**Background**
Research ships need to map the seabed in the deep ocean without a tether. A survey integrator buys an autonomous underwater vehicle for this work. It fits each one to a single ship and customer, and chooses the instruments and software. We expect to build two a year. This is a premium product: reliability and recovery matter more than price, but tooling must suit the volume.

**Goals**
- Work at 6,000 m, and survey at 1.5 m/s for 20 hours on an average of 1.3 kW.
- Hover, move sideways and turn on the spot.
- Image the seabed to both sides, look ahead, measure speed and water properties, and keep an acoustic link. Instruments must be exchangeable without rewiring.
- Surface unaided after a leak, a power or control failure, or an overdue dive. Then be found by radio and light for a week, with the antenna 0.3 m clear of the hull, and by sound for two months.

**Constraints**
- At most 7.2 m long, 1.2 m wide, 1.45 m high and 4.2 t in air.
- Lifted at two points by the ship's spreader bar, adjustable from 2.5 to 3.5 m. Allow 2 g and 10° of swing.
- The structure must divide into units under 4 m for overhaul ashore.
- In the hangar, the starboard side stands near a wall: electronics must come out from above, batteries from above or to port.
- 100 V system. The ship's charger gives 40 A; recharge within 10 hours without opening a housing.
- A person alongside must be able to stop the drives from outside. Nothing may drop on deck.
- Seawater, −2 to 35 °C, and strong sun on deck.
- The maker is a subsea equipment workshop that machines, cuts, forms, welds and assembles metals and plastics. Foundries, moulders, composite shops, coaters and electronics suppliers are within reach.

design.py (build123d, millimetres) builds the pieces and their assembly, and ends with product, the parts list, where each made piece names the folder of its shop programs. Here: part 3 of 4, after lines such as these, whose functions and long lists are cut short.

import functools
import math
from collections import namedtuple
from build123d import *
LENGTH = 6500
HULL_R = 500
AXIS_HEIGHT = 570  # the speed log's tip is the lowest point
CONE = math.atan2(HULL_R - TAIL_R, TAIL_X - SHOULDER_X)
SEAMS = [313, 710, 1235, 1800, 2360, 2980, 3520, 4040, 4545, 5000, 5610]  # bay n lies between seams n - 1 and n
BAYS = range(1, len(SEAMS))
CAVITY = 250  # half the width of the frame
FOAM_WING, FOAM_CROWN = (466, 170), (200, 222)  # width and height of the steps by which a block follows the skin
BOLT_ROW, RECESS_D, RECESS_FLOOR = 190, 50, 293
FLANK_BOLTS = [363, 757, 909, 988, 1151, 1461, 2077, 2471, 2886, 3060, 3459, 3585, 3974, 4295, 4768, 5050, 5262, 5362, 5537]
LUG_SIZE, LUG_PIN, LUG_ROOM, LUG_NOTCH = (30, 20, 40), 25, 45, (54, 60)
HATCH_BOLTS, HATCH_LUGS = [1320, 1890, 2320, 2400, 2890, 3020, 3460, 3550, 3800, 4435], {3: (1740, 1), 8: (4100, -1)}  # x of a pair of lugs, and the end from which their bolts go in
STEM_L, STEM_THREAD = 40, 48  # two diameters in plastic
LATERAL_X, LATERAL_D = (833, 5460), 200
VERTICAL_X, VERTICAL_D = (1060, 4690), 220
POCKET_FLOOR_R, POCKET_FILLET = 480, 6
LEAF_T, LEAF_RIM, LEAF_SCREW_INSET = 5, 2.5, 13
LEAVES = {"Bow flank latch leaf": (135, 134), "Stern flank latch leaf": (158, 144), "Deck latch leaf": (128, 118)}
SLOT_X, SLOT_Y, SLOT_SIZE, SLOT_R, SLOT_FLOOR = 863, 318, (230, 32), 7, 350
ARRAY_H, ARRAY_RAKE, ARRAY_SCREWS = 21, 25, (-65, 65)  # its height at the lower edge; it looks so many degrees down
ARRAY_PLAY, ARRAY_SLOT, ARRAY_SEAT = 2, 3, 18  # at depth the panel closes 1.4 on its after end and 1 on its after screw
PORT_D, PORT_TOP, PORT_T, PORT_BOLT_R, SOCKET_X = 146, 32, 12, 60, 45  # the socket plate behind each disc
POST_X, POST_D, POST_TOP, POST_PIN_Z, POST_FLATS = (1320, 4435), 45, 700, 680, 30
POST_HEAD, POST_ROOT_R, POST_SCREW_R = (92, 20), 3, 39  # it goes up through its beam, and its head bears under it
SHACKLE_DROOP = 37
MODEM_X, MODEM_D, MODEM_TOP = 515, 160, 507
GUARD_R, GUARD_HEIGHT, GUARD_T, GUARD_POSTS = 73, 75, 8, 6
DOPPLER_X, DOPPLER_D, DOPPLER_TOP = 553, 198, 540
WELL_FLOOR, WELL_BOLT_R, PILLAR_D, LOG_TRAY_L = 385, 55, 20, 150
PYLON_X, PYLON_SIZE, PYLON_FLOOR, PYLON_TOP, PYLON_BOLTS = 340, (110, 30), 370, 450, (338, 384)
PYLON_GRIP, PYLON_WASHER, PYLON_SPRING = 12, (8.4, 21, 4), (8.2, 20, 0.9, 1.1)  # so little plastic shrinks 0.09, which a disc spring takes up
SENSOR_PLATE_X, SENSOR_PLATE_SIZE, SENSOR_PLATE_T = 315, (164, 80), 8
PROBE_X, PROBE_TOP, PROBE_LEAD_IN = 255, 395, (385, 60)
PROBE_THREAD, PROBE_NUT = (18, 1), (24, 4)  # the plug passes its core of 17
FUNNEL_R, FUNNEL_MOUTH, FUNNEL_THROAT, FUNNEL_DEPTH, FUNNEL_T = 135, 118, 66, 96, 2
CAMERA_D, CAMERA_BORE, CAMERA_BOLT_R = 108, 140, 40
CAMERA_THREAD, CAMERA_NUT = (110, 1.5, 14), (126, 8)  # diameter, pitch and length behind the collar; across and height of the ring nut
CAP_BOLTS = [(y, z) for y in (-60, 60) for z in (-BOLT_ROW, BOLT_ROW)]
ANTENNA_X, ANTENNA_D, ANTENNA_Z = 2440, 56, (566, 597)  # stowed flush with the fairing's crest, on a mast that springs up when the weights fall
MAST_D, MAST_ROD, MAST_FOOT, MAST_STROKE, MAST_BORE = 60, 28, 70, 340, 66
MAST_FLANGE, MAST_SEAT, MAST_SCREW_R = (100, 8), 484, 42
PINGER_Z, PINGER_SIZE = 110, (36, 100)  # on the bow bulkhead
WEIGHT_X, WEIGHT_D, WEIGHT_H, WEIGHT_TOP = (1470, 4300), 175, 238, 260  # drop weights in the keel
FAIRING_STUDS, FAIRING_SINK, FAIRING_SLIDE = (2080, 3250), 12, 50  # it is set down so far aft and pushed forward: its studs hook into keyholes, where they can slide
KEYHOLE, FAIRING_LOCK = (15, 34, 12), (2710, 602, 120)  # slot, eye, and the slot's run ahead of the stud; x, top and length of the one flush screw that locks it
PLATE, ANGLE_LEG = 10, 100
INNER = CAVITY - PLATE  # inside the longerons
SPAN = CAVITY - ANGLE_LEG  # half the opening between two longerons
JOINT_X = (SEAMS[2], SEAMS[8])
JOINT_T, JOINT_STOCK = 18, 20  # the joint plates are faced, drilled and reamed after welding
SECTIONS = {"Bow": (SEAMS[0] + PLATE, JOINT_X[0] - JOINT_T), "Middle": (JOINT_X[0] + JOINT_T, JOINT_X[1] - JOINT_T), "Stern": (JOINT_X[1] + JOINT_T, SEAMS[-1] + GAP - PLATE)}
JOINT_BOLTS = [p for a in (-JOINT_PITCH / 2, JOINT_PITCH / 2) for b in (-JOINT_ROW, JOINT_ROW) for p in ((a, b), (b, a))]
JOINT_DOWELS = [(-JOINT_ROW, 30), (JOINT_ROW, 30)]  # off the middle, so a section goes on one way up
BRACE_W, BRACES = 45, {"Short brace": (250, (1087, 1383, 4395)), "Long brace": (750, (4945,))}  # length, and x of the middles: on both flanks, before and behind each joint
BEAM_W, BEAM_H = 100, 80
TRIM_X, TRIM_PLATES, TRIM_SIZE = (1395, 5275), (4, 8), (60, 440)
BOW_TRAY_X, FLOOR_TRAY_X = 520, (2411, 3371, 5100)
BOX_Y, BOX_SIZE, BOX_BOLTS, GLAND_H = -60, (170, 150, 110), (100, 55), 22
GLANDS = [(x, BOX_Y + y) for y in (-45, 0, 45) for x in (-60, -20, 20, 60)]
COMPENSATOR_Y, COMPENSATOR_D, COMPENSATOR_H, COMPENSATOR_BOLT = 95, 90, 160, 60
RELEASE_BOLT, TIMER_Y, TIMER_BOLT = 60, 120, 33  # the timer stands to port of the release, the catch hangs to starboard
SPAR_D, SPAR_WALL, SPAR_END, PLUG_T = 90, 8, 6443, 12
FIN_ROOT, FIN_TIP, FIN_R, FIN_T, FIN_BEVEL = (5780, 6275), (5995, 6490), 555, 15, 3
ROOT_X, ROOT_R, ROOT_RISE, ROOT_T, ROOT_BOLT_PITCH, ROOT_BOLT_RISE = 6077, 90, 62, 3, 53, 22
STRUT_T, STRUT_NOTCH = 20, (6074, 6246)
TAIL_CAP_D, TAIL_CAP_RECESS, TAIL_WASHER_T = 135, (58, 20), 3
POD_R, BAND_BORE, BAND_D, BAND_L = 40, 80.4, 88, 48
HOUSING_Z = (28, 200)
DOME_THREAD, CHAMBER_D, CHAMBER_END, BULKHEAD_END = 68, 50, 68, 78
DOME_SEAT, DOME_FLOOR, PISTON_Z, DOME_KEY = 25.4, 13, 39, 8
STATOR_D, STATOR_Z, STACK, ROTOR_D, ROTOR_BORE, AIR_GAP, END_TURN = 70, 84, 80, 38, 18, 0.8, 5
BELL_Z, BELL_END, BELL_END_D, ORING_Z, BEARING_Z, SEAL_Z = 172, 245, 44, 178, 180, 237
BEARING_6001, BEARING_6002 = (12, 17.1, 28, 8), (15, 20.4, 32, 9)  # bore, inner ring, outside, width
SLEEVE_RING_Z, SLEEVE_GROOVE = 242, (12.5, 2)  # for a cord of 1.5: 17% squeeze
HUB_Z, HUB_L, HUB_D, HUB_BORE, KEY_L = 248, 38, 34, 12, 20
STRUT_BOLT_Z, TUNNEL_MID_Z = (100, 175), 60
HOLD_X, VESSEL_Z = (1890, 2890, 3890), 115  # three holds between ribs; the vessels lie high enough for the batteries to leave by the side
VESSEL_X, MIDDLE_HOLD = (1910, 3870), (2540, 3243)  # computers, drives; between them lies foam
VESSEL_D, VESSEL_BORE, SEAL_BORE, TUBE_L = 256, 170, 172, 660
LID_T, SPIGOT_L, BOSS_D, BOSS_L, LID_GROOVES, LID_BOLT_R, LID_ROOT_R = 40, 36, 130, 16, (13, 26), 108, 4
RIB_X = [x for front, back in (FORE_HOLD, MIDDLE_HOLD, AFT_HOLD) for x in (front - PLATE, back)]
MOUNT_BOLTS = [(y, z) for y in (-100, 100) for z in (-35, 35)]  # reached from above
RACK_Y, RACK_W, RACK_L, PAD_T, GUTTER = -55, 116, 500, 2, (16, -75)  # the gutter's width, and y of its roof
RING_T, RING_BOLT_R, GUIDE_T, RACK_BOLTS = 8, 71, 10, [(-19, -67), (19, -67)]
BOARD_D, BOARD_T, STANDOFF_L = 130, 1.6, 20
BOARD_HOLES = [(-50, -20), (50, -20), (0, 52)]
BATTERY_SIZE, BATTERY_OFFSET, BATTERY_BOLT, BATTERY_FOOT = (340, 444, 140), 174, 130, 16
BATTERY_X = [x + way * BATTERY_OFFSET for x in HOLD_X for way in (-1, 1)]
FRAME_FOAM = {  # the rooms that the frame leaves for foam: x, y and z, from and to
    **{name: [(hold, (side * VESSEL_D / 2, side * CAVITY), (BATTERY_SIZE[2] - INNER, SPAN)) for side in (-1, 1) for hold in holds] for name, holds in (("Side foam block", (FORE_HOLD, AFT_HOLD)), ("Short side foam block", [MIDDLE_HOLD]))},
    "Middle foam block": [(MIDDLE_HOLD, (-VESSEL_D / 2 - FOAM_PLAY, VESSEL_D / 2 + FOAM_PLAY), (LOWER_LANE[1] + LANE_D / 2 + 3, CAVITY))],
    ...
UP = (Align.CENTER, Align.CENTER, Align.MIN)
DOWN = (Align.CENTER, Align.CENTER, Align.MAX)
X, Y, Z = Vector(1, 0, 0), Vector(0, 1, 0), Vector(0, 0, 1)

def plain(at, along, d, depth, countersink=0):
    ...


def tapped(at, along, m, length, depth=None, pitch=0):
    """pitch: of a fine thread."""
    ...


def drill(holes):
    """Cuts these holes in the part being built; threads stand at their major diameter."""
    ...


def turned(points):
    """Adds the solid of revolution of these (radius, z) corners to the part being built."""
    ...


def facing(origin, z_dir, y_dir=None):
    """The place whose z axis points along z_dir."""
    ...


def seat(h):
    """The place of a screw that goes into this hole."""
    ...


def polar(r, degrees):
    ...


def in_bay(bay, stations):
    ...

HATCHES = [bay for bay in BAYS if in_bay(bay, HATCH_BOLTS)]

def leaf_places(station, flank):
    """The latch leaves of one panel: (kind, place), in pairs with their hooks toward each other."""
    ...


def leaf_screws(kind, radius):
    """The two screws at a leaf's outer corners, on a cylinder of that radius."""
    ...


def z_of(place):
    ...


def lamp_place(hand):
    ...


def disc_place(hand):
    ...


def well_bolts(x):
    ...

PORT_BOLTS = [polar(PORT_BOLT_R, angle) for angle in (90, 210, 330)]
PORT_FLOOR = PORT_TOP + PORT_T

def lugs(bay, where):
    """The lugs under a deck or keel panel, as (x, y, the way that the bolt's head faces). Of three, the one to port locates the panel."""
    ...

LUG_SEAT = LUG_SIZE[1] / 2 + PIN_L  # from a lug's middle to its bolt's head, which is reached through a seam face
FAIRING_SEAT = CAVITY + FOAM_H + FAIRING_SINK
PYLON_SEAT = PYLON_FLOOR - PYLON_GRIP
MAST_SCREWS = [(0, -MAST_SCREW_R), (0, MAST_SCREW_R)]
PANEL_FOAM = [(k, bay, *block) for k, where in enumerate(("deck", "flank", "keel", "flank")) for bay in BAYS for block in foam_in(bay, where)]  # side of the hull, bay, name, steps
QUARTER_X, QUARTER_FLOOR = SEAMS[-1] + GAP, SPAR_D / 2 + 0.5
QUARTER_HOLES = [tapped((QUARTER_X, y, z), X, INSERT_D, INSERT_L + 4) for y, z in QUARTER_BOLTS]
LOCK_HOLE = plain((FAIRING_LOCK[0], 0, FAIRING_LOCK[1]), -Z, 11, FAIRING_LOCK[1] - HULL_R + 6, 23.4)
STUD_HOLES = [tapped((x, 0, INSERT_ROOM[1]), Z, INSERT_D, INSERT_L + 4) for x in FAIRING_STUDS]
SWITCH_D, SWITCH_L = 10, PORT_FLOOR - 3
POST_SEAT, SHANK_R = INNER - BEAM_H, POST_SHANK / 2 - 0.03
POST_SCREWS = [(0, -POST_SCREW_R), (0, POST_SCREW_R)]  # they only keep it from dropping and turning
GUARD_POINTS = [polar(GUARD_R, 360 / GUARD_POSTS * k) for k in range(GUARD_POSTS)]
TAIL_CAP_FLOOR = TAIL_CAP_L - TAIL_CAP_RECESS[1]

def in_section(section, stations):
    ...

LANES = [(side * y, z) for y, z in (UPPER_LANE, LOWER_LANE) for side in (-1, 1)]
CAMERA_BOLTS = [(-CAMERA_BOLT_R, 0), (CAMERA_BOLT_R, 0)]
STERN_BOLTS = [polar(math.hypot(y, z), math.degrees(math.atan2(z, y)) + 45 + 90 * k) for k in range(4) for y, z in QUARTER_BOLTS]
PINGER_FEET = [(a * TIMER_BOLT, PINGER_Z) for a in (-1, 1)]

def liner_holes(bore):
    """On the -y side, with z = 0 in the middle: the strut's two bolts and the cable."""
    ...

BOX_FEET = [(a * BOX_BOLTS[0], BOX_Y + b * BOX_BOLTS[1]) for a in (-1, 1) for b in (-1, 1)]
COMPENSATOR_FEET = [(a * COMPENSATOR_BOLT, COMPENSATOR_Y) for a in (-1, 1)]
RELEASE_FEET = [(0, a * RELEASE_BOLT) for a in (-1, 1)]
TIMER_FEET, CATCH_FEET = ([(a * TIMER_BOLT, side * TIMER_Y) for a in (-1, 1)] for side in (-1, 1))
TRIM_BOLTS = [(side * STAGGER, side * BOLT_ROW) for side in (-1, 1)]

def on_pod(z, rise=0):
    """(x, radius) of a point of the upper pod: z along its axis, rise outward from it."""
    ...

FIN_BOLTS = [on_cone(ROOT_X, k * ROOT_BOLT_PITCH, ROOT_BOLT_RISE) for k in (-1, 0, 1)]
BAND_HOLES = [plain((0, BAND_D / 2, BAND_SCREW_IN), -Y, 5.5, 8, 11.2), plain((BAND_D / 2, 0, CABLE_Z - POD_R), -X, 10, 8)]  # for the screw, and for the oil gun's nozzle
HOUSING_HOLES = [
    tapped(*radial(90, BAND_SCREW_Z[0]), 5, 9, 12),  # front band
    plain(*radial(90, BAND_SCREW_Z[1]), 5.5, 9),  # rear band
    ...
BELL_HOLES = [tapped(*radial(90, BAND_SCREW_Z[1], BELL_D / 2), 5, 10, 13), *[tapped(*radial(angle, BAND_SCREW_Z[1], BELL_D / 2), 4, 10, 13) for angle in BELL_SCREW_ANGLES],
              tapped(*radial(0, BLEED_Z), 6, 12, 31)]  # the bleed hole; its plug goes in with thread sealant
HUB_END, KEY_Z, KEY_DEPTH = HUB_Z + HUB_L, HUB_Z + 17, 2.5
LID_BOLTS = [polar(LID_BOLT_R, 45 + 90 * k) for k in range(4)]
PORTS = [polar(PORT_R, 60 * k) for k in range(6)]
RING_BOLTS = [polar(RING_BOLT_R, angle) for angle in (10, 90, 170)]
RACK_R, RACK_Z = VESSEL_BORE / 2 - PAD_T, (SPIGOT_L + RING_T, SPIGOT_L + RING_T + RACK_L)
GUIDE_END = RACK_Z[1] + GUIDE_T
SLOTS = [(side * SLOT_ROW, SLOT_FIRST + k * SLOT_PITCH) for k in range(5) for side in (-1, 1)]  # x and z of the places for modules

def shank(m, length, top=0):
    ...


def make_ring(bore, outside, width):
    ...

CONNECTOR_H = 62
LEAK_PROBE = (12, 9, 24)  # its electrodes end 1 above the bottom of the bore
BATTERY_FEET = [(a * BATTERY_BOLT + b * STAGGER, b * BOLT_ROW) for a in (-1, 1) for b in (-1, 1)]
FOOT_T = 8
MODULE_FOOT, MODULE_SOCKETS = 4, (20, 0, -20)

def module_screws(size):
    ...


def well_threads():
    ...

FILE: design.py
def make_doppler_log():
    height = DOPPLER_TOP - WELL_FLOOR
    with BuildPart() as log:
        turned([(0, 0), (DOPPLER_D / 2, 0), (DOPPLER_D / 2, height - 4), (DOPPLER_D / 2 - 4, height), (0, height)])
        with Locations((0, 0, height)):
            with PolarLocations(52, 4, 45):
                Cylinder(32, 3, align=DOWN, mode=Mode.SUBTRACT)  # four beams
        drill(well_threads())
    return log.part


LOG_Z = PYLON_TOP + SENSOR_PLATE_T
LOG_THREADS = [tapped((x - PYLON_X, 0, 0), Z, 8, 18) for x in PYLON_BOLTS]


def make_speed_log():
    with BuildPart() as log:
        with BuildSketch(Plane.XZ):
            with Locations((2, AXIS_HEIGHT - LOG_Z - 50)):
                Circle(50)
                Rectangle(100, AXIS_HEIGHT - LOG_Z - 50, align=(Align.CENTER, Align.MAX))
        extrude(amount=7, both=True)
        drill(LOG_THREADS)
    return log.part


def make_probe_head():
    with BuildPart() as head:
        turned([(0, 0), (11, 0), (11, 88), (9, 90), (0, 90)])
    return head.part


def make_probe_stem():
    with BuildPart() as stem:
        turned([(0, PROBE_TOP - LOG_Z), (4, PROBE_TOP - LOG_Z), (4, -28), (PROBE_THREAD[0] / 2, -20), (PROBE_THREAD[0] / 2, 0), (0, 0)])
    return stem.part


def make_lamp_body():
    with BuildPart() as lamp:
        turned(shank(20, STEM_L) + [(30, 0), (30, 5), (27, 8), (21, 8), (21, 4), (0, 4)])
        with Locations((0, 0, 4)):
            with PolarLocations(30, 4):
                Box(8, 5, 4, align=UP, mode=Mode.SUBTRACT)  # notches for its spanner
    return lamp.part


def make_lamp_lens():
    with BuildPart() as lens:
        turned([(0, 4), (21, 4), (21, 8), (0, 15, -35)])
    return lens.part


MAST_TOP, MAST_STEM = MAST_SEAT + MAST_FLANGE[1], 20
MAST_LIP = 30  # the rod's collar rises from the sleeve's floor to this lip
MAST_COLLAR = MAST_TOP - MAST_LIP - MAST_STROKE


def make_mast_sleeve():
    """A burn wire holds the rod down against a spring. On deck it is pushed home by hand, and takes a new wire."""
    bore, rod = MAST_D / 2 - 6, MAST_ROD / 2 + 0.2
    with BuildPart() as sleeve:
        turned([(0, MAST_FOOT), (MAST_D / 2, MAST_FOOT), (MAST_D / 2, MAST_SEAT), (MAST_FLANGE[0] / 2, MAST_SEAT), (MAST_FLANGE[0] / 2, MAST_TOP), (rod, MAST_TOP),
                (rod, MAST_TOP - MAST_LIP), (bore, MAST_TOP - MAST_LIP), (bore, MAST_COLLAR - 30), (0, MAST_COLLAR - 30)])
        drill([plain((x, y, MAST_SEAT), Z, 6.6, MAST_FLANGE[1]) for x, y in MAST_SCREWS])
    return sleeve.part


def make_mast_rod():
    collar = MAST_D / 2 - 6.2
    with BuildPart() as rod:
        turned([(0, MAST_COLLAR - 30), (collar, MAST_COLLAR - 30), (collar, MAST_COLLAR), (MAST_ROD / 2, MAST_COLLAR), (MAST_ROD / 2, MAST_TOP + 2), (10, MAST_TOP + 2), (10, MAST_TOP - MAST_STEM), (0, MAST_TOP - MAST_STEM)])
    return rod.part


def make_recovery_beacon():
    """Its cells lie in its foot and its flasher in the clear band above them; they work when the 24 V fails. It plugs into the mast's rod."""
    with BuildPart() as beacon:
        turned(shank(20, MAST_STEM) + [(ANTENNA_D / 2, 0), (ANTENNA_D / 2, ANTENNA_Z[0] - MAST_TOP - 2), (0, ANTENNA_Z[0] - MAST_TOP - 2)])
    return beacon.part


def make_antenna():
    with BuildPart() as antenna:
        Cylinder(ANTENNA_D / 2, ANTENNA_Z[1] - ANTENNA_Z[0], align=UP)
        chamfer(antenna.edges().sort_by(Axis.Z)[-1], 1)
    return antenna.part

def make_pinger():
    """Starts when it is wet, on its own cell."""
    with BuildPart() as pinger:
        with BuildSketch():
            SlotOverall(2 * TIMER_BOLT + 22, PINGER_SIZE[0] + 2)
        extrude(amount=FOOT_T)
        Cylinder(PINGER_SIZE[0] / 2, PINGER_SIZE[1], align=UP)
        drill([plain((x, 0, 0), Z, 9, FOOT_T) for x, _ in PINGER_FEET])
    return pinger.part


def make_arming_switch():
    with BuildPart() as switch:
        Cylinder(SWITCH_D / 2 - 0.05, SWITCH_L, align=UP)
    return switch.part


def make_side_scan_array():
    """Its face is raked toward +y, which is downward. The hole at -x locates it; the other is a slot."""
    length, width = SLOT_SIZE[0] - 2 * ARRAY_PLAY, SLOT_SIZE[1] - 1
    with BuildPart() as array:
        with BuildSketch():
            RectangleRounded(length, width, SLOT_R)
        extrude(amount=2 * ARRAY_H)
        split(bisect_by=Plane((0, width / 2, ARRAY_H), z_dir=(0, *polar(1, 90 - ARRAY_RAKE))), keep=Keep.BOTTOM)
        for z, d in ((0, 5.5), (ARRAY_SEAT, 10)):
            with BuildSketch(Plane.XY.offset(z)):
                with Locations((ARRAY_SCREWS[0], 0)):
                    Circle(d / 2)
                with Locations((ARRAY_SCREWS[1], 0)):
                    SlotCenterToCenter(ARRAY_SLOT, d)
            extrude(amount=2 * ARRAY_H, mode=Mode.SUBTRACT)
    return array.part


CAMERA_L = SEAMS[0] - FUNNEL_DEPTH
CAMERA_THREADS = [tapped((x, y, 0), Z, 12, 22) for x, y in CAMERA_BOLTS]


def make_camera():
    """Its collar and its ring nut clamp the funnel's floor; z runs forward from the bulkhead."""
    r, neck = CAMERA_THREAD[0] / 2, CAMERA_L - CAMERA_THREAD[2]
    with BuildPart() as camera:
        turned([(0, 0), (CAMERA_D / 2, 0), (CAMERA_D / 2, neck), (r, neck), (r, CAMERA_L), (60, CAMERA_L), (60, CAMERA_L + 6),
                (48, CAMERA_L + 10), (44, CAMERA_L + 26), (37, CAMERA_L + 26), (37, CAMERA_L + 16), (0, CAMERA_L + 16)])
        with Locations(*[(0, y, CAMERA_L + 23) for y in (-18, 0, 18)]):
            Box(2 * math.sqrt(40**2 - 18**2) + 4, 4, 4)  # guard bars
        with Locations((0, 0, CAMERA_L + 2)):
            with PolarLocations(54, 8):
                Cylinder(4, 9, align=UP)  # white LEDs; the barrel shades the lens from them
        drill(CAMERA_THREADS)
    return camera.part


def make_camera_nut():
    with BuildPart() as nut:
        add(make_ring(CAMERA_THREAD[0], *CAMERA_NUT))
        with PolarLocations(CAMERA_NUT[0] / 2, 4):
            Box(6, 8, CAMERA_NUT[1], align=UP, mode=Mode.SUBTRACT)  # slots for a hook spanner
    return nut.part


SHACKLE_REACH, SHACKLE_EYE, SHACKLE_JAW = 46, 12, POST_FLATS + 2


def make_shackle():
    """About its bolt, which lies along y; the bow points along x."""
    half = SHACKLE_JAW / 2 + SHACKLE_EYE / 2
    with BuildPart() as shackle:
        with BuildLine():
            Line((0, -half), (SHACKLE_REACH, -half))
            ThreePointArc((SHACKLE_REACH, -half), (SHACKLE_REACH + half, 0), (SHACKLE_REACH, half))
            Line((SHACKLE_REACH, half), (0, half))
        with BuildSketch(Plane.YZ):
            with Locations((-half, 0)):
                Circle(SHACKLE_EYE / 2 - 0.1)
        sweep()
        with Locations((0, -half, 0), (0, half, 0)):
            Cylinder(13, SHACKLE_EYE, rotation=(90, 0, 0))
        Cylinder(6.25, 4 * half, rotation=(90, 0, 0), mode=Mode.SUBTRACT)
    return shackle.part


# ================================================================ where each copy goes, in hull coordinates
DECK, PORT, KEEL, STARBOARD = ROLLS = [Rot(90 * k, 0, 0) for k in range(4)]
FLANKS = ((PORT, -1), (STARBOARD, 1))
DIAGONALS = [Rot(45, 0, 0) * roll for roll in ROLLS]
FLIP = Rot(180, 0, 0)


def across(x):
    """A plate that stands across the hull, its underside at station x."""
    return Plane.YZ.offset(x).location


def wall(roll, x):
    """A plate between two longerons, its top toward the middle of the frame."""
    return roll * Pos(x, 0, CAVITY) * FLIP


def edgewise(y):
    """A plate that stands along the hull, drawn as (station, radius)."""
    return Plane((0, y, 0), x_dir=X, z_dir=-Y).location


def on(places, *inner):
    return [place * spot for place in places for spot in inner]


def at(points, z):
    return [Pos(x, y, z) for x, y in points]


def heads_down(points, z):
    return [Pos(x, y, z) * FLIP for x, y in points]


AXES = ["bow lateral", "bow vertical", "stern vertical", "stern lateral", "upper pod", "port pod", "lower pod", "starboard pod"]
TUNNELS = [facing((LATERAL_X[0], 0, 0), -Y, X), Pos(VERTICAL_X[0], 0, 0), Pos(VERTICAL_X[1], 0, 0), facing((LATERAL_X[1], 0, 0), -Y, X)]
TUNNEL_KINDS = [("Lateral", 0), ("Vertical", 0), ("Vertical", 1), ("Lateral", 1)]  # kind, and which copy of it
LINER_SEATS = [[place * seat(h) for h in liner_holes(LATERAL_D if kind == "Lateral" else VERTICAL_D)] for place, (kind, _) in zip(TUNNELS, TUNNEL_KINDS)]
POD = facing((on_pod(0)[0], 0, on_pod(0)[1]), (math.cos(CONE), 0, -math.sin(CONE)), (math.sin(CONE), 0, math.cos(CONE)))
THRUSTERS = on(TUNNELS, Pos(0, 0, -TUNNEL_MID_Z)) + on(ROLLS, POD)
SHAFTS = [place * Rot(0, 0, turn) for place, turn in zip(THRUSTERS, (61, 29, 29, 61, 28, 28, 28, 28))]
LATERALS, VERTICALS = (THRUSTERS[0], THRUSTERS[3]), THRUSTERS[1:3]
STRUT_FLAT = Plane((STRUT_T / 2, 0, 0), x_dir=Z, z_dir=-X).location
BANDS = (Pos(0, 0, POD_R), Pos(0, 0, HOUSING_Z[1]) * Rot(0, 180, 0))
VESSELS = [facing((x - TUBE_L / 2, 0, VESSEL_Z), X, Z) for x in VESSEL_X]
BLIND_END = Pos(0, 0, TUBE_L) * Rot(0, 180, 0)
LIDS = on(VESSELS, Pos(), BLIND_END)
TRAYS = [wall(STARBOARD, BOW_TRAY_X), wall(PORT, BOW_TRAY_X), *[wall(KEEL, x) for x in FLOOR_TRAY_X]]
BOXES = on(TRAYS, Pos(0, 0, PLATE))
BOW_SIGNAL, BOW_POWER, SAFETY, MAIN_POWER, STERN_POWER = range(5)
RELEASES = [wall(KEEL, x) * Pos(0, 0, PLATE) for x in WEIGHT_X]
SHACKLES = [Pos(x, 0, POST_PIN_Z) for x in POST_X]
LEAF_PLACES = [(kind, roll * place) for k in (0, 1) for roll in ROLLS for kind, place in leaf_places(k, roll in (PORT, STARBOARD))]
LAMPS, DISCS = ([roll * place(hand) for roll, hand in FLANKS] for place in (lamp_place, disc_place))
WELLS = (DECK, MODEM_X), (KEEL, DOPPLER_X)
WASHER_T, TRIM_WASHER_T = 2.5, 2
MODULES = [  # piece, size, vessel, places on the rack
    ("Inertial unit", "tall", 0, (0, 1)), ("Mission computer", "wide", 0, (2, 3)), ("Sonar processor", "large", 0, (4, 7)), ("Ethernet switch", "small", 0, (8,)), ("Converter", "small", 0, (9,)),
    ("Drive distributor", "tall", 1, (0, 1)), *[("Thruster drive", "small", 1, (k,)) for k in range(2, 10)],
]
CONNECTORS = [("Signal", "Signal", "Signal", "Power", "Signal", "Signal"), ("Motor", "Motor", "Motor", "Motor", "Power", "Signal")]  # at the six ports of each vessel


def on_rack(slots):
    x, z = (sum(SLOTS[k][i] for k in slots) / len(slots) for i in (0, 1))
    return Pos(x, RACK_Y, z) * Rot(-90, 0, 0)


MODULE_PLACES = [VESSELS[vessel] * on_rack(slots) for _, _, vessel, slots in MODULES]
HANDED_FLANKS, SPLIT_DECKS = (1, 2, 5), (1, *HATCHES)  # bays whose opposite panels differ
ARRAYS = [roll * Pos(SLOT_X, hand * SLOT_Y, SLOT_FLOOR) * Rot(0, 0, 90 - 90 * hand) for roll, hand in FLANKS]
FOAM_NAMES = sorted({name for _, _, name, _ in PANEL_FOAM})
MAST = Pos(ANTENNA_X, 0, 0)
JOINTS = [across(JOINT_X[0]), across(JOINT_X[1]) * Rot(0, 180, 0)]  # z points into the middle section
STACKS = [(end, Pos(x, 0, -INNER), count) for end, x, count in zip(("Bow", "Stern"), TRIM_X, TRIM_PLATES)]
BAND_SEAT = seat(BAND_HOLES[0])
LUGS = [roll * facing((x, y, CAVITY), Z, way) for roll, where in ((KEEL, "keel"), (DECK, "deck")) for bay in BAYS for x, y, way in lugs(bay, where)]
KEEL_LUGS, END_LUGS = LUGS[: 3 * len(BAYS)], [place for place in LUGS if abs(Plane(place).y_dir.X) > 0.5]
PANEL_BOLTS = {
    **{where: on(places, facing((0, LUG_SEAT, LUG_PIN), Y)) for where, places in (("keel", KEEL_LUGS), ("deck", [p for p in LUGS if p not in KEEL_LUGS + END_LUGS]), ("hatch ends", END_LUGS))},
    "hatches": at([(x, y) for x in HATCH_BOLTS for y in (-BOLT_ROW, BOLT_ROW)], RECESS_FLOOR),
    "fairing": heads_down([(x, 0) for x in FAIRING_STUDS], FAIRING_SEAT),
    "flanks": on((PORT, STARBOARD), *at([(x, y) for x in FLANK_BOLTS for y in (-BOLT_ROW, BOLT_ROW)], RECESS_FLOOR)),
}
SOCKETS = on(DISCS, Pos(SOCKET_X, 0, -PORT_TOP))
PYLON_SCREWS = on([KEEL], *heads_down([(x, 0) for x in PYLON_BOLTS], PYLON_SEAT))
TIMERS, CATCHES = on(RELEASES, Pos(0, -TIMER_Y, 0)), on(RELEASES, Pos(0, TIMER_Y, -PLATE))
PROBE_Z = (RACK_Z[0] + LEAK_PROBE[2] / 2, RACK_Z[1] - LEAK_PROBE[2] / 2)

PLACES = {
    **{f"Flank panel {bay}": [PORT, STARBOARD] for bay in BAYS if bay not in HANDED_FLANKS},
    **{f"{side} panel {bay}": [roll] for bay in HANDED_FLANKS for side, roll in (("Port", PORT), ("Starboard", STARBOARD))},
    **{f"Deck and keel panel {bay}": [DECK, KEEL] for bay in BAYS if bay not in SPLIT_DECKS},
    **{f"{side} panel {bay}": [roll] for bay in SPLIT_DECKS for side, roll in (("Deck", DECK), ("Keel", KEEL))},
    **{name: [ROLLS[k] * Pos(steps[0][0], 0, CAVITY) for k, _, known, steps in PANEL_FOAM if known == name] for name in FOAM_NAMES},
    **{name: [Pos(sum(x) / 2, sum(y) / 2, z[0]) for x, y, z in rooms] for name, rooms in FRAME_FOAM.items()},
    "Nose cap": [Pos()],
    "Tail quarter": DIAGONALS,
    "Dorsal fairing": [Pos()],
    "Lug": LUGS,
    "Panel bolt": [place for places in PANEL_BOLTS.values() for place in places],
    "Threaded insert": on([across(SEAMS[0])], *at(CAP_BOLTS, 0)) + on(DIAGONALS, *[seat(h) for h in QUARTER_HOLES]) + [seat(h) for h in STUD_HOLES] + [Pos(FAIRING_LOCK[0], 0, HULL_R)],
    "Fairing screw, thread lock": [seat(LOCK_HOLE) * Pos(0, 0, -0.5)],
    "End bolt": on([across(SEAMS[0])], *at(CAP_BOLTS, PLATE)) + on([across(QUARTER_X)], *heads_down(STERN_BOLTS, -PLATE)),
    **{kind: [place for name, place in LEAF_PLACES if name == kind] for kind in LEAVES},
    "Latch screw": [place * screw for kind, place in LEAF_PLACES for screw in leaf_screws(kind, POCKET_FLOOR_R + LEAF_T)],
    "Flank disc": DISCS,
    "Socket plate": on(DISCS, Pos(0, 0, -PORT_FLOOR)),
    "Socket plate screw": on(DISCS, *at(PORT_BOLTS, -PORT_TOP)),
    "Arming switch": on(DISCS, Pos(-SOCKET_X, 0, -PORT_FLOOR)),
    "Charge socket": SOCKETS[:1],
    "Run plug": SOCKETS[:1],
    "Data socket": SOCKETS[1:],
    "Blanking plug": SOCKETS[1:],
    "Socket nut": SOCKETS,
    "Lamp body": LAMPS,
    "Lamp lens": LAMPS,
    "Side-scan array": ARRAYS,
    "Array screw": on(ARRAYS, *at([(x, 0) for x in ARRAY_SCREWS], ARRAY_SEAT)),
    "Lifting post": [Pos(x, 0, 0) for x in POST_X],
    "Post screw, thread lock": on([Pos(x, 0, 0) for x in POST_X], *heads_down(POST_SCREWS, POST_SEAT - POST_HEAD[1])),
    "Shackle": on(SHACKLES, Rot(0, SHACKLE_DROOP, 0)),
    "Shackle bolt": on(SHACKLES, facing((0, -SHACKLE_JAW / 2 - SHACKLE_EYE, 0), -Y)),
    "Shackle nut": on(SHACKLES, facing((0, SHACKLE_JAW / 2 + SHACKLE_EYE, 0), Y)),
    "Acoustic modem": [Pos(MODEM_X, 0, WELL_FLOOR)],
    "Guard post": on([Pos(MODEM_X, 0, MODEM_TOP)], *at(GUARD_POINTS, 0)),
    "Guard ring": [Pos(MODEM_X, 0, MODEM_TOP + GUARD_HEIGHT)],
    "Guard screw": on([Pos(MODEM_X, 0, MODEM_TOP + GUARD_HEIGHT)], *at(GUARD_POINTS, GUARD_T)),
    "Doppler log": [KEEL * Pos(DOPPLER_X, 0, WELL_FLOOR)],
    "Log tray": [wall(KEEL, DOPPLER_X)],
    "Sensor pillar": [roll * spot for roll, x in WELLS for spot in at(well_bolts(x), CAVITY)],
    "Well screw": [roll * spot for (roll, x), under in zip(WELLS, (WASHER_T, PLATE)) for spot in heads_down(well_bolts(x), CAVITY - under)],
    "Well washer": heads_down(well_bolts(MODEM_X), CAVITY),
    "Sensor pylon": [KEEL * Pos(PYLON_X, 0, PYLON_FLOOR)],
    "Sensor plate": [KEEL * Pos(SENSOR_PLATE_X, 0, PYLON_TOP)],
    "Speed log": [KEEL * Pos(PYLON_X, 0, LOG_Z)],
    "Pylon washer": PYLON_SCREWS,
    "Disc spring": on(PYLON_SCREWS, Pos(0, 0, PYLON_WASHER[2])),
    "Pylon screw": on(PYLON_SCREWS, Pos(0, 0, PYLON_WASHER[2] + PYLON_SPRING[3])),
    "Probe head": [KEEL * Pos(PROBE_X, 0, LOG_Z)],
    "Probe stem": [KEEL * Pos(PROBE_X, 0, LOG_Z)],
    "Probe nut": [KEEL * Pos(PROBE_X, 0, PYLON_TOP) * FLIP],
    "Nose funnel": [facing((FUNNEL_DEPTH, 0, 0), -X, Z)],
    "Camera": [facing((SEAMS[0], 0, 0), -X, Z)],
    "Camera nut": [facing((FUNNEL_DEPTH + FUNNEL_T, 0, 0), X, Z)],
    "Mast sleeve": [MAST],
    "Mast rod": [MAST],
    "Mast screw": on([MAST], *at(MAST_SCREWS, MAST_TOP)),
    "Recovery beacon": [MAST * Pos(0, 0, MAST_TOP + 2)],
    "Antenna": [MAST * Pos(0, 0, ANTENNA_Z[0])],
    "Pinger": [across(SEAMS[0] + PLATE) * Pos(0, PINGER_Z, 0)],
    "Pinger screw": on([across(SEAMS[0] + PLATE)], *at(PINGER_FEET, FOOT_T)),
    "Tail cap": [across(SPAR_END + PLUG_T)],
    "Tail cap washer": [across(SPAR_END + PLUG_T + TAIL_CAP_FLOOR)],
    "Tail cap screw": [across(SPAR_END + PLUG_T + TAIL_CAP_FLOOR + TAIL_WASHER_T)],
    "Fin": on(DIAGONALS, edgewise(FIN_T / 2)),
    "Root plate": on(DIAGONALS, edgewise(FIN_T / 2 + ROOT_T), edgewise(-FIN_T / 2)),
    "Fin bolt": on(on(DIAGONALS, edgewise(0)), *at(FIN_BOLTS, FIN_T / 2 + ROOT_T)),
    "Fin nut": on(on(DIAGONALS, edgewise(0)), *heads_down(FIN_BOLTS, -FIN_T / 2 - ROOT_T)),
    **{f"{section} longeron {hand}": on(ROLLS[k::2], Pos(0, -CAVITY, -CAVITY)) for section in SECTIONS for k, hand in enumerate("AB")},
    "Rib": [across(x) for x in RIB_X],
    "Grommet": on([across(x) for x in RIB_X], *at(LANES, 0)),
    "Joint plate": on(JOINTS, Pos(0, 0, -JOINT_T)),
    "Tapped joint plate": on(JOINTS, Pos(0, 0, JOINT_T) * Rot(0, 180, 0)),
    "Joint bolt": on(JOINTS, *heads_down(JOINT_BOLTS, -JOINT_T)),
    "Joint dowel": on(JOINTS, *at(JOINT_DOWELS, 0.5 - JOINT_T)),
    **{kind: [Pos(x, 0, 0) * Rot(0, 180 * (x < JOINT_X[0]), 0) * edgewise(y) for x in BRACES[kind][1] for y in (-INNER, CAVITY)] for kind in BRACES},  # those in the bow point down, clear of the driver for the strut's bolts
    "Bow bulkhead": [across(SEAMS[0])],
    "Stern bulkhead": [across(QUARTER_X - PLATE)],
    "Lateral flange": [wall(roll, x) for x in LATERAL_X for roll in (PORT, STARBOARD)],
    "Vertical flange": [wall(roll, x) for x in VERTICAL_X for roll in (DECK, KEEL)],
    "Lateral liner": [TUNNELS[0], TUNNELS[3]],
    "Vertical liner": TUNNELS[1:3],
    "Lateral strut": on(LATERALS, STRUT_FLAT),
    "Vertical strut": on(VERTICALS, STRUT_FLAT),
    "Cable bush": [seats[0] for seats in LINER_SEATS],
    "Strut bolt, thread lock": [place for seats in LINER_SEATS for place in seats[1:]],
    "Tray": TRAYS,
    "Release tray": [wall(KEEL, x) for x in WEIGHT_X],
    "Post beam": [Pos(x, 0, INNER - BEAM_H / 2) for x in POST_X],
    "Trim plate": [place * Pos(0, 0, k * PLATE) for _, place, count in STACKS for k in range(count)],
    "Trim washer": [washer for _, place, count in STACKS for washer in on([place], *at(TRIM_BOLTS, count * PLATE))],  # keeps the screw's tip off the keel panel
    **{f"{end} trim screw": on([place], *at(TRIM_BOLTS, count * PLATE + TRIM_WASHER_T)) for end, place, count in STACKS},
    "Tail spar": [Pos()],
    "Spar plug": [across(SPAR_END)],
    "Pod strut": on(ROLLS, edgewise(STRUT_T / 2)),
    "Thruster band": on(THRUSTERS, *BANDS),
    "Front band screw": on(THRUSTERS, BANDS[0] * BAND_SEAT),
    "Rear band screw": on(THRUSTERS, BANDS[1] * BAND_SEAT),
    "Motor housing": THRUSTERS,
    "Nose dome": THRUSTERS,
    "Diaphragm": THRUSTERS,
    "Slip ring": on(THRUSTERS, Pos(0, 0, DOME_SEAT)),
    "Compensator piston": on(THRUSTERS, Pos(0, 0, PISTON_Z)),
    "Compensator spring": on(THRUSTERS, Pos(0, 0, DOME_FLOOR)),
    "Cable penetrator": on(THRUSTERS, seat(HOUSING_HOLES[-2])),
    "Filling valve": on(THRUSTERS, seat(HOUSING_HOLES[-1])),
    "Oil plug": on(THRUSTERS, seat(BELL_HOLES[-1]) * Pos(0, 0, -0.5)),
    "Stator": on(THRUSTERS, Pos(0, 0, STATOR_Z)),
    "End bell": THRUSTERS,
    "Bell O-ring": on(THRUSTERS, Pos(0, 0, ORING_Z)),
    "Bell screw": on(THRUSTERS, *[seat(h) * Pos(0, 0, -0.4) for h in HOUSING_HOLES[2:5]]),
    "Bore circlip": on(THRUSTERS, Pos(0, 0, BEARING_Z - 1.2)),
    "Shaft seal": on(THRUSTERS, Pos(0, 0, SEAL_Z + 7) * FLIP),
    "Front bearing outer": on(THRUSTERS, Pos(0, 0, BULKHEAD_END - BEARING_6001[3])),
    "Front bearing inner": on(THRUSTERS, Pos(0, 0, BULKHEAD_END - BEARING_6001[3])),
    "Thrust bearing outer": on(THRUSTERS, Pos(0, 0, BEARING_Z), Pos(0, 0, BEARING_Z + BEARING_6002[3])),
    "Thrust bearing inner": on(THRUSTERS, Pos(0, 0, BEARING_Z), Pos(0, 0, BEARING_Z + BEARING_6002[3])),
    "Propeller shaft": SHAFTS,
    "Rotor": on(SHAFTS, Pos(0, 0, STATOR_Z)),
    "Seal sleeve": SHAFTS,
    "Sleeve O-ring": on(SHAFTS, Pos(0, 0, SLEEVE_RING_Z)),
    "Key": on(SHAFTS, Plane((HUB_BORE / 2 - KEY_DEPTH, 0, KEY_Z), x_dir=Z, z_dir=X).location),
    "Lateral propeller": on((SHAFTS[0], SHAFTS[3]), Pos(0, 0, HUB_Z)),
    "Vertical propeller": on(SHAFTS[1:3], Pos(0, 0, HUB_Z)),
    "Pod propeller": on(SHAFTS[4:], Pos(0, 0, HUB_Z)),
    "Propeller nut": on(SHAFTS, Pos(0, 0, HUB_END)),
    "Vessel tube": VESSELS,
    "Rack lid": VESSELS,
    "Blind lid": on(VESSELS, BLIND_END),
    "Lid O-ring": on(LIDS, *[Pos(0, 0, z) for z in LID_GROOVES]),
    "Lid screw": on(LIDS, *heads_down(LID_BOLTS, -LID_T)),
    "Mounting bolt": on(VESSELS, *heads_down(MOUNT_BOLTS, -LID_T - PLATE)) + on([across(SEAMS[0])], *at(CAMERA_BOLTS, PLATE)),
    **{f"{kind} connector": [vessel * place for vessel, kinds in zip(VESSELS, CONNECTORS) for place, here in zip(heads_down(PORTS, -LID_T - BOSS_L), kinds) if here == kind] for kind in ("Power", "Motor", "Signal")},
    "Vacuum plug": on(on(VESSELS, BLIND_END), *heads_down([(0, 0)], -LID_T - BOSS_L)),
    "Rack": VESSELS,
    "Rack ring": on(VESSELS, Pos(0, 0, SPIGOT_L)),
    "Guide disc": on(VESSELS, Pos(0, 0, RACK_Z[1])),
    "Rack end screw, thread lock": on(VESSELS, *heads_down(RACK_BOLTS, SPIGOT_L), *at(RACK_BOLTS, GUIDE_END)),
    "Rack screw, thread lock": on(VESSELS, *at(RING_BOLTS, RACK_Z[0])),
    "Gap pad": on(on(VESSELS, Pos(0, 0, sum(RACK_Z) / 2)), Pos(), Rot(0, 180, 0)),
    "Leak probe": on(VESSELS, *[Pos(0, GUTTER[1], z) for z in PROBE_Z]),
    **{name: [place for place, module in zip(MODULE_PLACES, MODULES) if module[0] == name] for name, *_ in MODULES},
    "Module screw, thread lock": [place * spot for place, module in zip(MODULE_PLACES, MODULES) for spot in at(module_screws(module[1]), MODULE_FOOT)],
    "Standoff": on(VESSELS, *at(BOARD_HOLES, GUIDE_END)),
    "Safety board": on(VESSELS, Pos(0, 0, GUIDE_END + STANDOFF_L)),
    "Board screw": on(VESSELS, *at(BOARD_HOLES, GUIDE_END + STANDOFF_L + BOARD_T)),
    "Battery pack": [Pos(x, 0, -INNER) for x in BATTERY_X],
    "Battery screw": on([Pos(x, 0, -INNER) for x in BATTERY_X], *at(BATTERY_FEET, BATTERY_FOOT)),
    "Junction box": [box for k, box in enumerate(BOXES) if k != MAIN_POWER],
    "Main power box": [BOXES[MAIN_POWER]],
    "Oil compensator": on(BOXES, Pos(0, COMPENSATOR_Y, 0)),
    "Ballast release": RELEASES,
    "Release timer": TIMERS,
    "Safety catch": CATCHES,
    "Catch screw": on(RELEASES, *at(CATCH_FEET, 0)),
    "Tray screw": on(BOXES, *at(BOX_FEET + COMPENSATOR_FEET, FOOT_T)) + on(RELEASES, *at(RELEASE_FEET + TIMER_FEET, FOOT_T)),
    "Drop weight": [Pos(x, 0, -WEIGHT_TOP - WEIGHT_H) for x in WEIGHT_X],
}
AFLOAT = Pos(0, 0, AXIS_HEIGHT)


def placed(name, shape):
    return [AFLOAT * place * shape for place in PLACES[name]]


# ================================================================ order of assembly and joins
def one(piece, k=0):
    return f"{piece}-{k + 1}"


def share(piece, k, of):
    """The copies of a piece that belong to unit k of so many."""
    each = len(PLACES[piece]) // of
    return range(k * each, (k + 1) * each)


def way_of(vector):
    return [round(v, 6) + 0.0 for v in vector]


def put(names, way=None, travel=0):
    return {"put": [names] if isinstance(names, str) else names, **({"from": way_of(way), "travel": travel} if way else {})}


def fit(piece, travel, which=None, sense=1):
    """Steps that bring these copies in along their own z axes."""
    steps = {}
    for k in range(len(PLACES[piece])) if which is None else which:
        steps.setdefault(tuple(way_of(z_of(PLACES[piece][k]) * sense)), []).append(one(piece, k))
    return [put(names, Vector(way), travel) for way, names in steps.items()]


def group(name, *steps):
    return {"group": name, "steps": list(steps)}


def longeron(section, corner):
    """Corners 0 to 3: lower port, lower starboard, upper starboard, upper port."""
    return one(f"{section} longeron {'AB'[corner % 2]}", corner // 2)


def propeller(k):
    return one(f"{TUNNEL_KINDS[k][0]} propeller", TUNNEL_KINDS[k][1]) if k < 4 else one("Pod propeller", k - 4)


def strut(k):
    return one(f"{TUNNEL_KINDS[k][0]} strut", TUNNEL_KINDS[k][1]) if k < 4 else one("Pod strut", k - 4)


def bearing(kind, k):
    return [one(f"{kind} bearing {ring}", k) for ring in ("inner", "outer")]


def turning_parts(k):
    return [*(one(piece, k) for piece in ("Propeller shaft", "Rotor", "Front bearing inner", "Seal sleeve", "Sleeve O-ring", "Key", "Propeller nut")), *(one("Thrust bearing inner", 2 * k + n) for n in (0, 1)), propeller(k)]


def thruster_steps(k):
    aft, axis = z_of(THRUSTERS[k]), AXES[k]
    return [
        group(f"{axis} rotor", put(one("Propeller shaft", k)), put(one("Rotor", k), -aft, 100), put(bearing("Front", k), -aft, 15)),
        group(f"{axis} bell", put(one("End bell", k)), put(bearing("Thrust", 2 * k + 1), -aft, 30), put(bearing("Thrust", 2 * k), -aft, 20), put(one("Bore circlip", k), -aft, 12), put(one("Bell O-ring", k), -aft, 12),
              put(f"@{axis} rotor", -aft, 135), put(one("Sleeve O-ring", k), aft, 60), put(one("Shaft seal", k), aft, 65), put(one("Seal sleeve", k), aft, 105)),
        group(f"{axis} thruster", put(one("Motor housing", k)), put(one("Stator", k), aft, 125), *fit("Cable penetrator", 18, [k]), *fit("Filling valve", 18, [k]), put(f"@{axis} bell", aft, 135), *fit("Bell screw", 15, share("Bell screw", k, 8)),
              put(one("Diaphragm", k), -aft, 22), put(one("Compensator piston", k), -aft, 30), put(one("Compensator spring", k), -aft, 30), put(one("Slip ring", k), -aft, 20), put(one("Nose dome", k), -aft, 30), *fit("Oil plug", 14, [k])),
    ]


def mounting_steps(k):
    return [put(f"@{AXES[k]} thruster", -z_of(THRUSTERS[k]), 265), *fit("Front band screw", 20, [k]), *fit("Rear band screw", 20, [k]), *fit("Key", 8, [k])]


def propeller_steps(k):
    aft, liner = z_of(THRUSTERS[k]), 15 if k < 4 else 0  # a tunnel's liner reaches past the shaft's end
    return [put(propeller(k), aft, 50 + liner), put(one("Propeller nut", k), aft, 15 + liner)]


def band_steps(k):
    return [put([one("Thruster band", n) for n in share("Thruster band", k, 8)], Plane(THRUSTERS[k]).y_dir, 20)]

def vessel_steps(k):
    modules = [n for n, module in enumerate(MODULES) if module[2] == k]
    names = [one(MODULES[n][0], [m[0] for m in MODULES[:n]].count(MODULES[n][0])) for n in modules]
    own = lambda piece: list(share(piece, k, len(VESSELS)))
    copies = lambda piece: [one(piece, n) for n in own(piece)]
    before = [kind for kinds in CONNECTORS[:k] for kind in kinds]
    connectors = [one(f"{kind} connector", (before + list(CONNECTORS[k][:n])).count(kind)) for n, kind in enumerate(CONNECTORS[k])]
    rings, ends = own("Lid O-ring"), own("Rack end screw, thread lock")
    return [
        group(f"cold plate {k + 1}", put(one("Rack", k)), put(copies("Gap pad"), -Z, 10), put(copies("Leak probe"), -Z, 15), put(one("Rack ring", k), -X, 10), *fit("Rack end screw, thread lock", 25, ends[:2])),
        group(f"rack {k + 1}", put(one("Rack lid", k)), *fit("Lid O-ring", 30, rings[:1]), *fit("Lid O-ring", 20, rings[1:2]), put(connectors, -X, 25), put(f"@cold plate {k + 1}", X, 30),
              *fit("Rack screw, thread lock", 25, own("Rack screw, thread lock")), put(names, Z, 100), *fit("Module screw, thread lock", 90, [2 * n + i for n in modules for i in (0, 1)]),
              put(one("Guide disc", k), X, 10), *fit("Rack end screw, thread lock", 25, ends[2:]), *fit("Standoff", 10, own("Standoff")), put(one("Safety board", k), X, 10), *fit("Board screw", 12, own("Board screw"))),
        group(f"blind end {k + 1}", put(one("Blind lid", k)), *fit("Lid O-ring", 30, rings[2:3]), *fit("Lid O-ring", 20, rings[3:])),
        group(f"vessel {k + 1}", put(one("Vessel tube", k)), put(f"@rack {k + 1}", -X, 600), put(f"@blind end {k + 1}", X, 45), *fit("Lid screw", 55, own("Lid screw")), *fit("Vacuum plug", 25, [k])),
    ]


SIDES = {"keel": (0, 1), "starboard": (1, 2), "deck": (2, 3), "port": (3, 0)}  # the longerons on each side of the frame
OUTWARD = dict(zip(SIDES, (-Z, Y, Z, -Y)))
WALLS = {  # plates that are welded between two longerons
    "Bow": [("Lateral flange", 0, "port"), ("Lateral flange", 1, "starboard"), ("Vertical flange", 0, "deck"), ("Vertical flange", 1, "keel"), ("Tray", 0, "starboard"), ("Tray", 1, "port"), ("Log tray", 0, "keel"),
            ("Short brace", 0, "port"), ("Short brace", 1, "starboard")],
    "Middle": [("Tray", 2, "keel"), ("Tray", 3, "keel"), ("Release tray", 0, "keel"), ("Release tray", 1, "keel"), ("Post beam", 0, "deck"), ("Post beam", 1, "deck"),
               *[("Short brace", k, ("port", "starboard")[k % 2]) for k in range(2, 6)]],
    "Stern": [("Lateral flange", 2, "port"), ("Lateral flange", 3, "starboard"), ("Vertical flange", 2, "deck"), ("Vertical flange", 3, "keel"), ("Tray", 4, "keel"), ("Long brace", 0, "port"), ("Long brace", 1, "starboard")],
}
ENDS = {"Bow": ("Bow bulkhead-1", "Joint plate-1"), "Middle": ("Tapped joint plate-1", "Tapped joint plate-2"), "Stern": ("Joint plate-2", "Stern bulkhead-1")}
RIBS = [one("Rib", k) for k in range(len(RIB_X))]


def lugs_in(section):
    """Each lug of the section, and the corner whose longeron it stands on."""
    return [(k, (1 if p.Y > 0 else 0) if p.Z < 0 else (2 if p.Y > 0 else 3)) for k, place in enumerate(LUGS) for p in [place.position] if in_section(section, [p.X])]


def frame_steps(section):
    steps = [put(ENDS[section][0]), put([longeron(section, corner) for corner in (0, 1)], -Z, 120)]
    steps += [put(RIBS, Z, 500)] if section == "Middle" else []
    steps += [put([longeron(section, corner) for corner in (2, 3)], Z, 120), put(ENDS[section][1], X, 20)]
    if section == "Middle":
        steps += [{"put": ["Post beam-1", "Post beam-2"], "path": [[0, 0, -100], [0, -520, 0]]}]
    steps += [put(one(piece, k), OUTWARD[side], 30) for piece, k, side in WALLS[section] if piece != "Post beam"] + fit("Lug", 10, [k for k, _ in lugs_in(section)])
    if section != "Middle":
        steps += [step for kind in ("Lateral", "Vertical") for step in fit(f"{kind} liner", 510, [section == "Stern"])]
    return steps


WINDOWS = [(345, 385, -100), (660, 678, -100), (1170, 1185, -100), (4590, 4700, 0), (5200, 5280, 0)]  # where the frame's sides are open: x from and to, and z


def reach_in(piece, travel, sense=1):
    """Screws whose heads lie within the frame come in through its side."""
    steps = {}
    for k, place in enumerate(PLACES[piece]):
        out = z_of(place) * travel * sense
        x, y, z = place.position + out
        shift, level = min(((min(max(x, a), b) - x, level) for a, b, level in WINDOWS), key=lambda way: abs(way[0]))
        legs = [out, X * shift, Z * (level - z), Y * (math.copysign(HULL_R + 50, round(y)) - y)]
        steps.setdefault(tuple(tuple(way_of(leg)) for leg in legs if leg.length > 0.01), []).append(one(piece, k))
    return [{"put": names, "path": [list(leg) for leg in path]} for path, names in steps.items()]


def panel(roll, bay):
    return next(one(name, k) for name, places in PLACES.items() if name.endswith(f" panel {bay}") for k, place in enumerate(places) if place is roll)


def foam_blocks(roll, bay):
    names = [name for _, _, name, _ in PANEL_FOAM]
    return [one(name, names[:n].count(name)) for n, (k, here, name, _) in enumerate(PANEL_FOAM) if ROLLS[k] is roll and here == bay]


def clad(roll, bays, *fittings, travel=50):
    """Panels take their fittings and their foam on the bench; the deck's foam is laid on the frame, and its panels go over it."""
    if roll is DECK:
        foam, names = [name for bay in bays for name in foam_blocks(roll, bay)], [panel(roll, bay) for bay in bays]
        steps = [put(foam, Z, 20)] if foam else []
        return steps + ([group(f"fitted {names[0]}", put(names), *fittings), put(f"@fitted {names[0]}", Z, FOAM_CROWN[1] + travel)] if fittings else [put(names, Z, FOAM_CROWN[1] + travel)])
    steps, units = [], []
    for bay in bays:
        name, foam = panel(roll, bay), foam_blocks(roll, bay)
        bench = [*fittings, *([put(foam, -z_of(roll), FOAM_CROWN[1] + 5)] if foam else [])]
        steps += [group(f"fitted {name}", put(name), *bench)] if bench else []
        units.append(f"@fitted {name}" if bench else name)
    return steps + [put(units, z_of(roll), travel)]


def latch_steps(roll):
    facing_out = lambda piece: [k for k, place in enumerate(PLACES[piece]) if z_of(place).dot(z_of(roll)) > math.sqrt(0.5)]
    return [put([one(kind, k) for kind in LEAVES for k in facing_out(kind)], z_of(roll), 25), *fit("Latch screw", 30, facing_out("Latch screw"))]


def bolts_of(where):
    first = sum(len(places) for places in list(PANEL_BOLTS.values())[: list(PANEL_BOLTS).index(where)])
    return range(first, first + len(PANEL_BOLTS[where]))


def bolt_on(where, travel, k=0, of=1):
    """The panel bolts of that place, or share k of so many of them."""
    each = len(PANEL_BOLTS[where]) // of
    return fit("Panel bolt", travel, bolts_of(where)[k * each : (k + 1) * each])


def then_up(piece, travel, which):
    """Screws that lie level in the open hold come down from above."""
    steps = {}
    for k in which:
        steps.setdefault((round(PLACES[piece][k].position.Z), *way_of(z_of(PLACES[piece][k]) * travel)), []).append(one(piece, k))
    return [{"put": names, "path": [out, [0, 0, POST_TOP - z]]} for (z, *out), names in steps.items()]


def hatch_steps():
    """Read backward, this is the way to a vessel: antenna, fairing, shackle and deck leaves, two or three hatches, the saddle block, plugs and four bolts. No flank panel comes off."""
    return [
        *[put(f"@vessel {k + 1}", Z, 520) for k in range(len(VESSELS))], *then_up("Mounting bolt", 40, range(8)), *fit("Saddle foam block", 360),
        *clad(DECK, list(HATCH_LUGS), travel=240), *then_up("Panel bolt", 80, bolts_of("hatch ends")),
        *[step for bay in HATCHES if bay not in HATCH_LUGS for step in clad(DECK, [bay], *(fit("Threaded insert", 40, [14]) if in_bay(bay, FAIRING_LOCK[:1]) else []))],
        *bolt_on("hatches", 240), put(["Mast sleeve-1", "Mast rod-1"], Z, 440), *fit("Mast screw", 40),
        {"put": ["@fitted Dorsal fairing-1"], "path": [[FAIRING_SLIDE, 0, 0], [0, 0, 100]]}, *fit("Fairing screw, thread lock", 130), put(["Recovery beacon-1", "Antenna-1"], Z, 130),
        *latch_steps(DECK), *fit("Shackle", 60), *fit("Shackle bolt", 75), *fit("Shackle nut", 20),
    ]


def flank_steps(k):
    """Lamp, array and socket plate go into their panels on the bench. These panels go on first, while a hand still reaches the junction boxes to plug their leads in."""
    roll, own = FLANKS[k][0], lambda piece: share(piece, k, 2)
    socket, plug = (("Charge socket", "Run plug"), ("Data socket", "Blanking plug"))[k]
    out, wired = z_of(DISCS[k]), (5, 2, 1)
    return [
        group(f"socket plate {k + 1}", put(one("Socket plate", k)), *fit("Arming switch", 50, [k]), *fit(socket, 40, sense=-1), *fit("Socket nut", 25, [k])),
        *clad(roll, wired[:1], put(f"@socket plate {k + 1}", out, 70), *fit("Socket plate screw", 70, own("Socket plate screw"))),
        *clad(roll, wired[1:2], *fit("Side-scan array", 60, [k]), *fit("Array screw", 70, own("Array screw"))),
        *clad(roll, wired[2:], put([one("Lamp body", k), one("Lamp lens", k)], z_of(LAMPS[k]), 50)),
        *clad(roll, [bay for bay in BAYS if bay not in wired]), *bolt_on("flanks", 60, k, 2), *fit(plug, 50), *fit("Flank disc", 70, [k]), *latch_steps(roll),
    ]


def assembly_order():
    tail = group("tail", put("Tail spar-1"), put("Spar plug-1", X, 20), *[put([one("Root plate", 2 * k + n) for n in (0, 1)], z_of(roll), 30) for k, roll in enumerate(DIAGONALS)],
                 *[step for k, roll in enumerate(ROLLS) for step in (put(strut(4 + k), z_of(roll), 30), *band_steps(4 + k))])
    with_inserts = [("Nose cap-1", range(4)), *[(one("Tail quarter", k), (4 + 2 * k, 5 + 2 * k)) for k in range(4)]]
    return [
        tail, group("bow frame", *frame_steps("Bow")), group("stern frame", *frame_steps("Stern"), put("@tail", X, 30)),
        *[step for k in range(8) for step in thruster_steps(k)],
        *[group(f"{AXES[k]} cradle", put(strut(k)), *band_steps(k), *mounting_steps(k)) for k in range(4)],
        *[step for k in range(len(VESSELS)) for step in vessel_steps(k)],
        *[group(f"fitted {name}", put(name), *fit("Threaded insert", 40, inserts)) for name, inserts in with_inserts],
        group("fitted Dorsal fairing-1", put("Dorsal fairing-1"), *fit("Threaded insert", 40, (12, 13)), *bolt_on("fairing", 100)),
        *frame_steps("Middle"), put("@bow frame", -X, 40), put("@stern frame", X, 40), *reach_in("Joint bolt", 40), *reach_in("Joint dowel", 40, sense=-1), *fit("Grommet", 15, sense=-1),
        *fit("Lifting post", 960, sense=-1), *fit("Post screw, thread lock", 420),
        *[put(f"@{AXES[k]} cradle", z_of(THRUSTERS[k]), 320) for k in range(4)], *fit("Strut bolt, thread lock", 30), *fit("Cable bush", 10), *[step for k in range(4, 8) for step in mounting_steps(k)],
        *[put(f"@fitted {one('Tail quarter', k)}", z_of(roll), 340) for k, roll in enumerate(DIAGONALS)], put("@fitted Nose cap-1", -X, 40), *reach_in("End bolt", 50),
        put("Tail cap-1", X, 45), *fit("Tail cap washer", 25), *fit("Tail cap screw", 60),
        *[put(one("Fin", k), z_of(roll), 160) for k, roll in enumerate(DIAGONALS)], *fit("Fin bolt", 40), *fit("Fin nut", 20),
        *[step for k in range(8) for step in propeller_steps(k)],
        group("camera", put("Camera-1"), put("Nose funnel-1", X, 320), *fit("Camera nut", 220)), put("@camera", -X, 320), *fit("Mounting bolt", 35, (8, 9)), *fit("Pinger", 10), *fit("Pinger screw", 20),
        *fit("Sensor pillar", 10, (3, 4, 5)), *fit("Doppler log", 10), *fit("Well screw", 520, (3, 4, 5)),
        *[{"put": [one("Junction box", k)], "path": [way_of(z_of(BOXES[k]) * 150), [0, 0, 450]]} for k in (0, 1)], put(["Junction box-3", "Junction box-4", "Main power box-1"], Z, 520),
        *[{"put": [one("Oil compensator", k)], "path": [way_of(z_of(BOXES[k]) * 145), [0, 0, 450]]} for k in (0, 1)], put([one("Oil compensator", k) for k in (2, 3, 4)], Z, 520),
        *fit("Ballast release", 550), *fit("Release timer", 520),
        *[{"put": [one("Tray screw", 6 * k + n) for n in range(6)], "path": [way_of(z_of(BOXES[k]) * 180), [0, 0, 450]]} for k in (0, 1)], *fit("Tray screw", 520, range(12, len(PLACES["Tray screw"]))),
        put(["Bow foam block-1", "Beam foam block-1"], -Z, 2 * CAVITY), put(["Drop weight-1", "Drop weight-2"], -Z, 40),
        {"put": ["Safety catch-1", "Safety catch-2"], "path": [[0, 14, 0], [0, 0, -260]]}, *fit("Catch screw", 520),
        group("sensor bracket", put("Sensor plate-1"), put(["Probe head-1", "Probe stem-1"], -Z, 70), *fit("Probe nut", 60)),
        *clad(KEEL, [1], *fit("Sensor pylon", 90), put("@sensor bracket", -Z, 70), *fit("Speed log", 20), *fit("Pylon washer", 120), *fit("Disc spring", 120), *fit("Pylon screw", 240), travel=300),
        *clad(KEEL, BAYS[1:], travel=260), *bolt_on("keel", 80), *latch_steps(KEEL), *fit("Stern foam block", 2 * CAVITY + 10),
        {"put": [one("Battery pack", k) for k in range(len(BATTERY_X))], "path": [[0, 0, INNER - SPAN + 12], [0, -600, 0]]}, *fit("Battery screw", 520),
        *[{"put": [one(piece, n)], "path": [[0, 0, 100 if place.position.X < LENGTH / 2 else 170], [0, -500, 0]]} for piece in ("Trim plate", "Trim washer") for n, place in enumerate(PLACES[piece])],
        *fit("Bow trim screw", 520), *fit("Stern trim screw", 520),
        *fit("Middle foam block", 230),
        *clad(DECK, [1], *fit("Sensor pillar", 260, (0, 1, 2)), *fit("Acoustic modem", 130), *fit("Well washer", 10), *fit("Well screw", 170, (0, 1, 2)), *fit("Guard post", 15), *fit("Guard ring", 10), *fit("Guard screw", 20)),
        *clad(DECK, [bay for bay in BAYS[1:] if bay not in HATCHES]), *bolt_on("deck", 80),
        *[put([one(name, n) for name in ("Side foam block", "Short side foam block") for n in share(name, k, 2)], z_of(roll), 140) for k, (roll, _) in enumerate(FLANKS)],
        *flank_steps(1), *flank_steps(0), *hatch_steps(),
    ]


def all_joins():
    """Welds are TIG under argon. Screws that go into metal take thread lock."""
    welds = [(longeron(section, corner), plate) for section in SECTIONS for corner in range(4) for plate in (*ENDS[section], *(RIBS if section == "Middle" else ()))]
    welds += [(longeron(section, corner), one(piece, k)) for section in SECTIONS for piece, k, side in WALLS[section] for corner in SIDES[side]]
    welds += [(longeron(section, corner), one("Lug", k)) for section in SECTIONS for k, corner in lugs_in(section)]
    welds += [(one(f"{kind} liner", k // 2), one(f"{kind} flange", k)) for kind in ("Lateral", "Vertical") for k in range(4)]
    welds += [("Tail spar-1", other) for other in ("Stern bulkhead-1", "Spar plug-1", *(one("Root plate", k) for k in range(8)), *(strut(k) for k in range(4, 8)))]
    welds += [(strut(k // 2), one("Thruster band", k)) for k in range(16)]
    glued = [(one(a, k), one(b, k)) for a, b in (("Stator", "Motor housing"), ("Rotor", "Propeller shaft")) for k in range(8)]
    glued += [(one("Arming switch", k), one("Socket plate", k)) for k in (0, 1)] + [(one(piece, k), one("Rack", k // 2)) for piece in ("Gap pad", "Leak probe") for k in range(4)]
    pressed = [(one(a, k), one(b, k)) for a, b in (("Front bearing inner", "Propeller shaft"), ("Shaft seal", "End bell")) for k in range(8)]
    pressed += [(one("Thrust bearing inner", k), one("Propeller shaft", k // 2)) for k in range(16)] + [(one("Joint dowel", k), one("Tapped joint plate", k // 2)) for k in range(4)]
    pressed += [(one("Cable bush", k), one(f"{kind} liner", n)) for k, (kind, n) in enumerate(TUNNEL_KINDS)]
    pressed += [(one("Grommet", k), rib) for n, rib in enumerate(RIBS) for k in share("Grommet", n, len(RIBS))]
    return [[a, b, how] for pairs, how in ((welds, "weld"), (glued, "glue"), (pressed, "press")) for a, b in pairs]


# ================================================================ cables
def spot(place, *point):
    return (place * Pos(*point)).position


def cable(d, finish, *corners):
    """Straight runs between the corners, with bends of 3.3 diameters' radius."""
    corners = [Vector(c) for c in corners]
    ways = [(b - a).normalized() for a, b in zip(corners, corners[1:])]
    points = [(corners[0], ways[0])]
    for corner, before, after in zip(corners[1:], ways, ways[1:]):
        reach = 3.3 * d * math.tan(math.radians(before.get_angle(after)) / 2)
        points += [(corner - before * reach, before), (corner + after * reach, after)] if reach > 0.1 else []
    points.append((corners[-1], ways[-1]))
    return {"d": d, "finish": finish, "through": [["hull", [round(v, 1) for v in p + Z * AXIS_HEIGHT], [round(v, 3) for v in way]] for p, way in points]}


def gland(box, k, rise=66):
    """The last run of a cable into a junction box."""
    return [spot(BOXES[box], *GLANDS[k], BOX_SIZE[2] + GLAND_H + z) for z in (rise, 0)]


def floor_gland(box, k, y, z, x=None):
    """From a lane at (y, z), which it leaves at x, across to a junction box on the floor of the frame, and down into it."""
    tip = gland(box, k)[1]
    return [(x or tip.X, y, z), (tip.X, tip.Y, z), tip]


def plug(vessel, k, run, y, z):
    """From a vessel's connector forward by run, then across to the lane at (y, z)."""
    tip = spot(VESSELS[vessel], *PORTS[k], -LID_T - BOSS_L - CONNECTOR_H)
    return [tip, tip - X * run, (tip.X - run, y, z)]
